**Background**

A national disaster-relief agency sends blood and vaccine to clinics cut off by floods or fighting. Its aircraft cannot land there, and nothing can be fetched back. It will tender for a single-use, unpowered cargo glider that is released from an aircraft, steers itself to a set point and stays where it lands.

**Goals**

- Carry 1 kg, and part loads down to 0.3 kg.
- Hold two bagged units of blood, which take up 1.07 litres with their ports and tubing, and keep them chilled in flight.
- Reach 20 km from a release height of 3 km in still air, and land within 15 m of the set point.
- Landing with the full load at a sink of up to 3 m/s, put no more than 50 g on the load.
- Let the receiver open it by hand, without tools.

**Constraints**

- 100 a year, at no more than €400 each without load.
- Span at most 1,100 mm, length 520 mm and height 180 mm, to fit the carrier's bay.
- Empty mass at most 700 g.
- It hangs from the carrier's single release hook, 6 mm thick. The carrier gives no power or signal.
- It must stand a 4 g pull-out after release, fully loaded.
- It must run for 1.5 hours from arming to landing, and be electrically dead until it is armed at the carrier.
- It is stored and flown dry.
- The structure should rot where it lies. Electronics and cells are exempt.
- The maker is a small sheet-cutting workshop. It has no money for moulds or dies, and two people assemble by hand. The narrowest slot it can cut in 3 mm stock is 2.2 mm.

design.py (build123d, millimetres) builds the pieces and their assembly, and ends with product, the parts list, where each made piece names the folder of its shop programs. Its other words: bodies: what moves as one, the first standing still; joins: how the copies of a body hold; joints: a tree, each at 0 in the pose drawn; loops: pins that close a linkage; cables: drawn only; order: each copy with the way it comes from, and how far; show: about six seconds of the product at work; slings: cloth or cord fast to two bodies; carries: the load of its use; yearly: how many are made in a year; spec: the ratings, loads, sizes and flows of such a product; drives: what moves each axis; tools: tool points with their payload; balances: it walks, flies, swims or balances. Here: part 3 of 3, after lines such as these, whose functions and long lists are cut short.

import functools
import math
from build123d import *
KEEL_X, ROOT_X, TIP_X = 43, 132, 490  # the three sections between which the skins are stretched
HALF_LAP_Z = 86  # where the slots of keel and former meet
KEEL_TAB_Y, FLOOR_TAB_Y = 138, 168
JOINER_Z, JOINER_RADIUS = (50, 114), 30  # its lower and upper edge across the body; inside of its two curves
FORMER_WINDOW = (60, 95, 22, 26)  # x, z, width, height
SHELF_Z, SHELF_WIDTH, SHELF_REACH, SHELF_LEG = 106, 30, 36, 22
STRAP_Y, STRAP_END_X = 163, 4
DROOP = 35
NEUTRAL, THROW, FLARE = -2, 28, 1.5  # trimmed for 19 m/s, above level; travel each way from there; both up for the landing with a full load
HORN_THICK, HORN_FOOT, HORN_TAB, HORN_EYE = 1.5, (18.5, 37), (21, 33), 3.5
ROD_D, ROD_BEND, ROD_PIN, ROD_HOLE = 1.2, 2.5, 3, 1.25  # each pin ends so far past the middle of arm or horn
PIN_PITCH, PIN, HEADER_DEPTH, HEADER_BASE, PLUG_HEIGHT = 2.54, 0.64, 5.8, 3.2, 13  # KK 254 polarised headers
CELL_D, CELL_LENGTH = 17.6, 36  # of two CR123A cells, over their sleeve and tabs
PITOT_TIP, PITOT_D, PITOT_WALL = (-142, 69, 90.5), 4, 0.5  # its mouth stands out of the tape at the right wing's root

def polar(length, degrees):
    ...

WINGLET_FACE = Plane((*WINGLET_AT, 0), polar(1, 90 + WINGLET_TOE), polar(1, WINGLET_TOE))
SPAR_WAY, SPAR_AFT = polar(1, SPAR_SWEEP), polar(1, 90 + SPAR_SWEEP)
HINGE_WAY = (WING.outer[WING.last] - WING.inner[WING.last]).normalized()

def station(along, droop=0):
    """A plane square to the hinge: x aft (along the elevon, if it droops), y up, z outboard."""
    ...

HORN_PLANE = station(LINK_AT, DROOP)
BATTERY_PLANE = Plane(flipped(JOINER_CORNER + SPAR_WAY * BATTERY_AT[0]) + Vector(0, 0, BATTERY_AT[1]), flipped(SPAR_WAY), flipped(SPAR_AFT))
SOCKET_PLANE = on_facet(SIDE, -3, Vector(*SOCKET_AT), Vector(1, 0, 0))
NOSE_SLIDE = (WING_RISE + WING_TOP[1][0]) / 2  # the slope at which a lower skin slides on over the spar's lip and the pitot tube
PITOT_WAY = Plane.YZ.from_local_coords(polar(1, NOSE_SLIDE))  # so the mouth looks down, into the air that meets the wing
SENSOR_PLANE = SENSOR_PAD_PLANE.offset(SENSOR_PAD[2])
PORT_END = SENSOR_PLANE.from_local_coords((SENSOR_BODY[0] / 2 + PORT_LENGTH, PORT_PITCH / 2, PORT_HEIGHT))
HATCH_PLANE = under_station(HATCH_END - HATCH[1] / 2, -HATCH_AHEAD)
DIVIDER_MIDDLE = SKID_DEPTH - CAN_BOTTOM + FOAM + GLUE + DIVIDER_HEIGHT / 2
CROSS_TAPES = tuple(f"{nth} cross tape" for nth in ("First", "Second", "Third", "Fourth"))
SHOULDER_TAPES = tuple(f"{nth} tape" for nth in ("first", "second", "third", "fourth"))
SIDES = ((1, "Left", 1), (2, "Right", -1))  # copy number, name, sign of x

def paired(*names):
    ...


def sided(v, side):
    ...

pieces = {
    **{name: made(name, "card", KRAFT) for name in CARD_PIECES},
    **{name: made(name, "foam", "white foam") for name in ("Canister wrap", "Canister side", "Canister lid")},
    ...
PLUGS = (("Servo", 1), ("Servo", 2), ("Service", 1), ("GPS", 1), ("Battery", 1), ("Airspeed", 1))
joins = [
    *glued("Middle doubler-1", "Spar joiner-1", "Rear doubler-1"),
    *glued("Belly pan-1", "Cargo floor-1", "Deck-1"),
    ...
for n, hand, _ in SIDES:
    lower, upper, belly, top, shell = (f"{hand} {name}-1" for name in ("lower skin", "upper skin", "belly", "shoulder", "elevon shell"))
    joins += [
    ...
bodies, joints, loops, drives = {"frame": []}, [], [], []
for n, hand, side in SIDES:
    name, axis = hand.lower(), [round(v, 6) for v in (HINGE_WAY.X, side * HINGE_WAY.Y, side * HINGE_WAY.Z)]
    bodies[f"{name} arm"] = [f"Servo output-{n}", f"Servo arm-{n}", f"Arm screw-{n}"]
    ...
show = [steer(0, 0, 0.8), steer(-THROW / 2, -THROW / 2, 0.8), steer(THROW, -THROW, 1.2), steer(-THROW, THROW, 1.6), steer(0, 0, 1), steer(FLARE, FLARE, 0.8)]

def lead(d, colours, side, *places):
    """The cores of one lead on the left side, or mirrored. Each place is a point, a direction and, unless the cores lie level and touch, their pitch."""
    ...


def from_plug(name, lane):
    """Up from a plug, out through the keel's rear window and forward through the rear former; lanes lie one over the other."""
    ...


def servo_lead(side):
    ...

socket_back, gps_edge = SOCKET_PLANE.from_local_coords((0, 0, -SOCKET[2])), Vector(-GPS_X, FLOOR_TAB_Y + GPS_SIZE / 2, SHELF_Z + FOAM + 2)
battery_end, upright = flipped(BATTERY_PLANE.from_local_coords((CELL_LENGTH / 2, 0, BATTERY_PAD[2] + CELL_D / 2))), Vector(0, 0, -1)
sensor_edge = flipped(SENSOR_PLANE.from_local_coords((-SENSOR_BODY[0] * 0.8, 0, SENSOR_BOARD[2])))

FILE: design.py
# Rails:   VBAT  6 V, 1.5 A steady and 3 A in pulses, from the battery through the arming plug's link and a 2 A fuse on the board.
#          +5V   2 A, from the step-down converter U1: both servos, 0.7 A each at stall, when it follows the battery down to 4.6 V.
#          +3V3  0.6 A, from the regulator U2: controller, inertial sensor, barometer, airspeed sensor and GPS receiver, 0.1 A in all.
# Servos:  driver and potentiometer are inside; 5 V, ground and pulse come from J3 (left) and J4 (right) by a flat 3 x 26 AWG lead.
# GPS:     3.3 V, ground and serial lines from J5 by a flat 4 x 28 AWG lead.
# Pitot:   the airspeed sensor has 3.3 V, ground and the two-wire bus from J6 by a flat 4 x 28 AWG lead, over the joiner.
# Battery: to J1 by an insulated twin 24 AWG lead and a keyed plug; the diode D2 guards the board against crossed poles.
# Release: the inertial sensor feels the free fall when the carrier's hook opens, and that starts the flight.
# Stop:    J2 goes to the service socket by a flat 6 x 24 AWG lead. The lead that loads the target bridges ways 5 and 6, and
#          so does the arming plug that follows it; pulling the plug cuts every rail.
cables = [
    *servo_lead(1),
    *servo_lead(-1),
    *lead(1.3, ("yellow", "green", "white", "black", "orange", "red"), 1, *from_plug("service", 1),
          (socket_back + Vector(-6, 16, 24), (0, -1, 0)), (socket_back, SOCKET_PLANE.z_dir, SOCKET_PLANE.x_dir * PIN_PITCH)),
    *lead(1, ("yellow", "green", "red", "black"), -1, *from_plug("GPS", 1), (gps_edge + Vector(0, 8, 0), (0, -1, 0)), (gps_edge, (0, -1, 0))),
    *lead(1, ("blue", "white", "red", "black"), -1, *from_plug("airspeed", -1), ((KEEL_X + 7, FLOOR_TAB_Y - SHELF_WIDTH, SHELF_Z - 7), (0, -1, 0)),
          ((sensor_edge.X - 6, sensor_edge.Y + 12, JOINER_Z[1] + 3), -SPAR_AFT), (sensor_edge + Vector(0, 0, 7) - SPAR_AFT * 5, (0, 0, -1), SPAR_WAY), (sensor_edge, SPAR_AFT, SPAR_WAY)),
    *lead(1.4, ("red", "black"), -1, *from_plug("battery", 2), ((FORMER_WINDOW[0] + 12, FLOOR_TAB_Y, HALF_LAP_Z), (0, -1, 0)),
          (battery_end + SPAR_WAY * 14 + SPAR_AFT * 14, -SPAR_AFT, upright * 4), (battery_end, -SPAR_WAY, upright * CELL_D)),
]


# ---------------------------------------------------------------- order of assembly
def put(copies, way=(0, 0, 1), travel=120, side=1):
    return {"put": [copies] if isinstance(copies, str) else list(copies), "from": sided(Vector(way).normalized(), side), "travel": travel}


def wing_steps(n, hand, side):
    """The wing is built on its spar, which is already glued to the joiner, and stays open until its ribs are in."""
    up, below = station(0).y_dir, HATCH_PLANE.z_dir
    slope = polar(48, 180 + NOSE_SLIDE)
    return [
        {"put": [f"{hand} lower skin-1"], "path": [sided(Vector(0, slope.X, slope.Y), side), [0, -60, -120]]},
        put((f"Servo rib-{n}", f"Middle rib-{n}"), up, 60, side),
        put(f"Tip rib-{n}", WINGLET_FACE.z_dir, 30, side),
        put(f"{hand} upper skin-1", travel=80),
        put(f"Winglet-{n}", WINGLET_FACE.z_dir, 30, side),
        put(f"{hand} edge tape-1", (0, -1, 1), 120),
        put(f"{hand} tip tape-1", (-1, -1, 2), 120, side),
        put(f"Winglet tape-{n}", WINGLET_FACE.z_dir, 30, side),
        {"group": f"{hand} servo", "steps": [
            {"put": [f"Servo case-{n}", f"Servo output-{n}"]},
            put(f"Servo arm-{n}", HINGE_WAY, 15, side),
            put(f"Arm screw-{n}", HINGE_WAY, 15, side),
            put(f"Pushrod-{n}", HINGE_WAY, 15, side),
            put(f"Rod keeper-{n}", -HINGE_WAY, 10, side),
            put(f"Servo hatch-{n}", below, 15, side)]},
        put(f"@{hand} servo", below, 60, side),
        put(f"{hand} hatch tape-1", below, 60, side),
        {"group": f"{hand} elevon", "steps": [
            {"put": [f"{hand} elevon shell-1"]},
            put(f"Elevon-{n}", HORN_PLANE.y_dir, 30, side),
            put(f"Horn-{n}", -HORN_PLANE.y_dir, 30, side),
            put((f"Tape patch-{n + 2}", f"Tape patch-{n + 4}"), HORN_PLANE.y_dir, 30, side),
            put(f"Hinge tape-{n}", -HORN_PLANE.y_dir - HORN_PLANE.x_dir, 30, side)]},
        # The elevon slides outboard, its horn onto the rod's pin; then its hinge tape is rubbed down on the wing.
        {"put": [f"@{hand} elevon"], "path": [sided(-HINGE_WAY * (ROD_PIN + HORN_THICK), side), sided(HORN_PLANE.x_dir * 60, side)]},
        put(f"Hinge patch-{n}", up, 60, side),
        put(f"Rod keeper-{n + 2}", -HINGE_WAY, 10, side),
    ]


DOWN, FORWARD, AFT = (0, 0, -1), (0, -1, 0), (0, 1, 0)
order = [
    {"group": "frame", "steps": [
        {"put": ["Rear doubler-1", "Rear former-1"]},
        put("Middle doubler-1", FORWARD),
        put("Spar joiner-1", FORWARD),
        put(("Keel-1", "Keel-2")),
        # Each spar is laid on the joiner face to face, in the open, and pegged until the glue has set.
        *[put(f"{hand} spar-1", -SPAR_AFT, 60, side) for _, hand, side in SIDES],
        put("Tray-1", AFT),
        put("GPS shelf-1", (-1, 0, 1)),
        put(("Socket bracket-1", "Socket bracket-2"), (1, 0, 0), 20),
        put("Cargo floor-1", DOWN)]},
    {"group": "autopilot", "steps": [{"put": ["Autopilot board-1"]}, put([f"{name} header-{n}" for name, n in PLUGS], travel=20), put("Autopilot pad-1", DOWN, 20)]},
    {"group": "battery", "steps": [{"put": ["Battery-1"]}, put("Battery pad-1", -BATTERY_PLANE.z_dir, 20)]},
    {"group": "sensor", "steps": [{"put": ["Airspeed sensor-1"]}, put("Sensor pad-1", -SENSOR_PLANE.z_dir, 20)]},
    {"group": "left belly", "steps": [{"put": ["Left belly-1"]}, put("Service socket-1", -SOCKET_PLANE.z_dir), put(("Front root rib-1", "Rear root rib-1"))]},
    {"group": "right belly", "steps": [{"put": ["Right belly-1"]}, put(("Front root rib-2", "Rear root rib-2"))]},
    {"put": ["Belly pan-1"]},
    put("@frame"),
    {"put": ["Release loop-1"], "in_place": "tied"},
    put("@left belly", DOWN),
    put("@right belly", DOWN),
    put(("Left belly tape-1", "Right belly tape-1"), DOWN),
    put("Skid pad-1", DOWN),
    put("Skid sole-1", DOWN),
    put("Pitot tube-1", (-1, 0, 0), 30),
    *[step for row in SIDES for step in wing_steps(*row)],
    put(("Crush pad-1", "GPS pad-1")),
    put("@battery", (0, 1, 3)),
    put("@sensor", (0, -1, 3)),
    {"put": ["Pitot hose-1"], "in_place": "threaded"},
    put("GPS receiver-1"),
    put("@autopilot"),
    put([f"{name} plug-{n}" for name, n in PLUGS]),
    put(("Left shoulder-1", "Right shoulder-1", "Deck-1")),
    put([f"{name}-1" for name in paired(*SHOULDER_TAPES)]),
    put(("Left deck tape-1", "Right deck tape-1", "Tape patch-1", "Tape patch-2")),

    {"put": ["Left root tape-1", "Right root tape-1"], "in_place": "wound"},
    {"group": "canister", "steps": [
        {"put": ["Canister wrap-1"]},
        put("Canister side-1", (1, 0, 0), 20),
        put("Divider-1", (-1, 0, 0), 100),
        put("Canister side-2", (-1, 0, 0), 20),
        *[put((f"Slot tape-{n}", f"Slot tape-{n + 2}"), (side, 0, 0), 20) for n, _, side in SIDES],
        put("Canister lid-1", travel=30),
        {"put": ["Canister strap-1"], "in_place": "wound"}]},
    {"group": "lid", "steps": [
        {"put": ["Cargo lid-1"]},
        put([f"{name}-1" for name in (*CROSS_TAPES, "Deck tape")]),
        put(("Deck strip-1", "Deck strip-2", "Red tape along-1"))]},
    # The airframe is finished here, with its bay open. The sender loads it, checks the balance, and closes it with four tapes.
    put("@canister"),
    put("@lid"),
    put("Nose tape-1", FORWARD, 40),
    put(("Left keel tape-1", "Right keel tape-1"), (0, -2, 1)),
    put("Red tape across-1"),
    put("Arming plug-1", SOCKET_PLANE.z_dir, 20),
]

PAYLOAD_KG, PULL_OUT_G = 1, 4
WING_LIFT, LIFT_AT = 25, Vector(298, 250, 100)  # N on each outer wing in a pull-out, two fifths of the whole
HINGE_MOMENT = 60  # N mm of air load on an elevon at full throw and 19 m/s
# Load:    the canister holds 1.18 litres. Full, with 1 kg, the glider balances at the rear tick, 11 % of the mean chord ahead of the
#          neutral point. A part load lies against the front wall, with the divider close behind and paper in the slack, and balances
#          it between the ticks. A load under 0.2 kg, or a bulky light one, is made up with a sealed pouch of saline at the front.
# Flight:  at the rear tick NEUTRAL trims a lift coefficient of 0.35 (19 m/s) and FLARE 0.48 (16.5 m/s); it stalls at 0.55 (15.4 m/s).
#          The autopilot moves the elevons until the pitot tube reads the speed it wants, never under 16.5 m/s, so that neither wind nor
#          play nor a wrong trim enters. If that reading fails, it flies at NEUTRAL and lands without a flare.
product = {
    "name": "Single-use cardboard cargo glider",
    "yearly": 100,
    "pieces": pieces,
    "bodies": bodies,
    "joins": joins,
    "joints": joints,
    "loops": loops,
    "slings": [[f"Hinge patch-{n}", "frame", f"{hand.lower()} elevon"] for n, hand, _ in SIDES],
    "drives": drives,
    "tools": [{"on": "Cargo floor-1", "at": [0, STRAP_Y, DIVIDER_MIDDLE], "payload_kg": PAYLOAD_KG}],
    "carries": [{"on": ["Cargo floor-1"], "newtons": 10 * PAYLOAD_KG * PULL_OUT_G}],
    "balances": True,
    "cables": cables,
    "order": order,
    "show": show,
    "spec": {"grams": 550, "size": [1000, 470, 157], "volts": 6, "watts": 2, "run_hours": 1.5,
             "work": [{"drive": f"{hand} servo", "by": "motor", "out": f"{hand} elevon", "travel": DROOP - NEUTRAL + THROW - 1, "newtons": HINGE_MOMENT, "rated": 150} for hand in ("left", "right")],
             "flows": [{"of": "air", "bar": 0.003, "in": sided(Vector(PITOT_TIP) + PITOT_WAY, 1), "out": sided(PORT_END - SENSOR_PLANE.x_dir, 1), "bore": 1.5}],
             "loads": [{"on": f"{hand} spar-1", "newtons": WING_LIFT, "way": [0, 0, 1], "at": sided(LIFT_AT, side)} for _, hand, side in SIDES]},
}
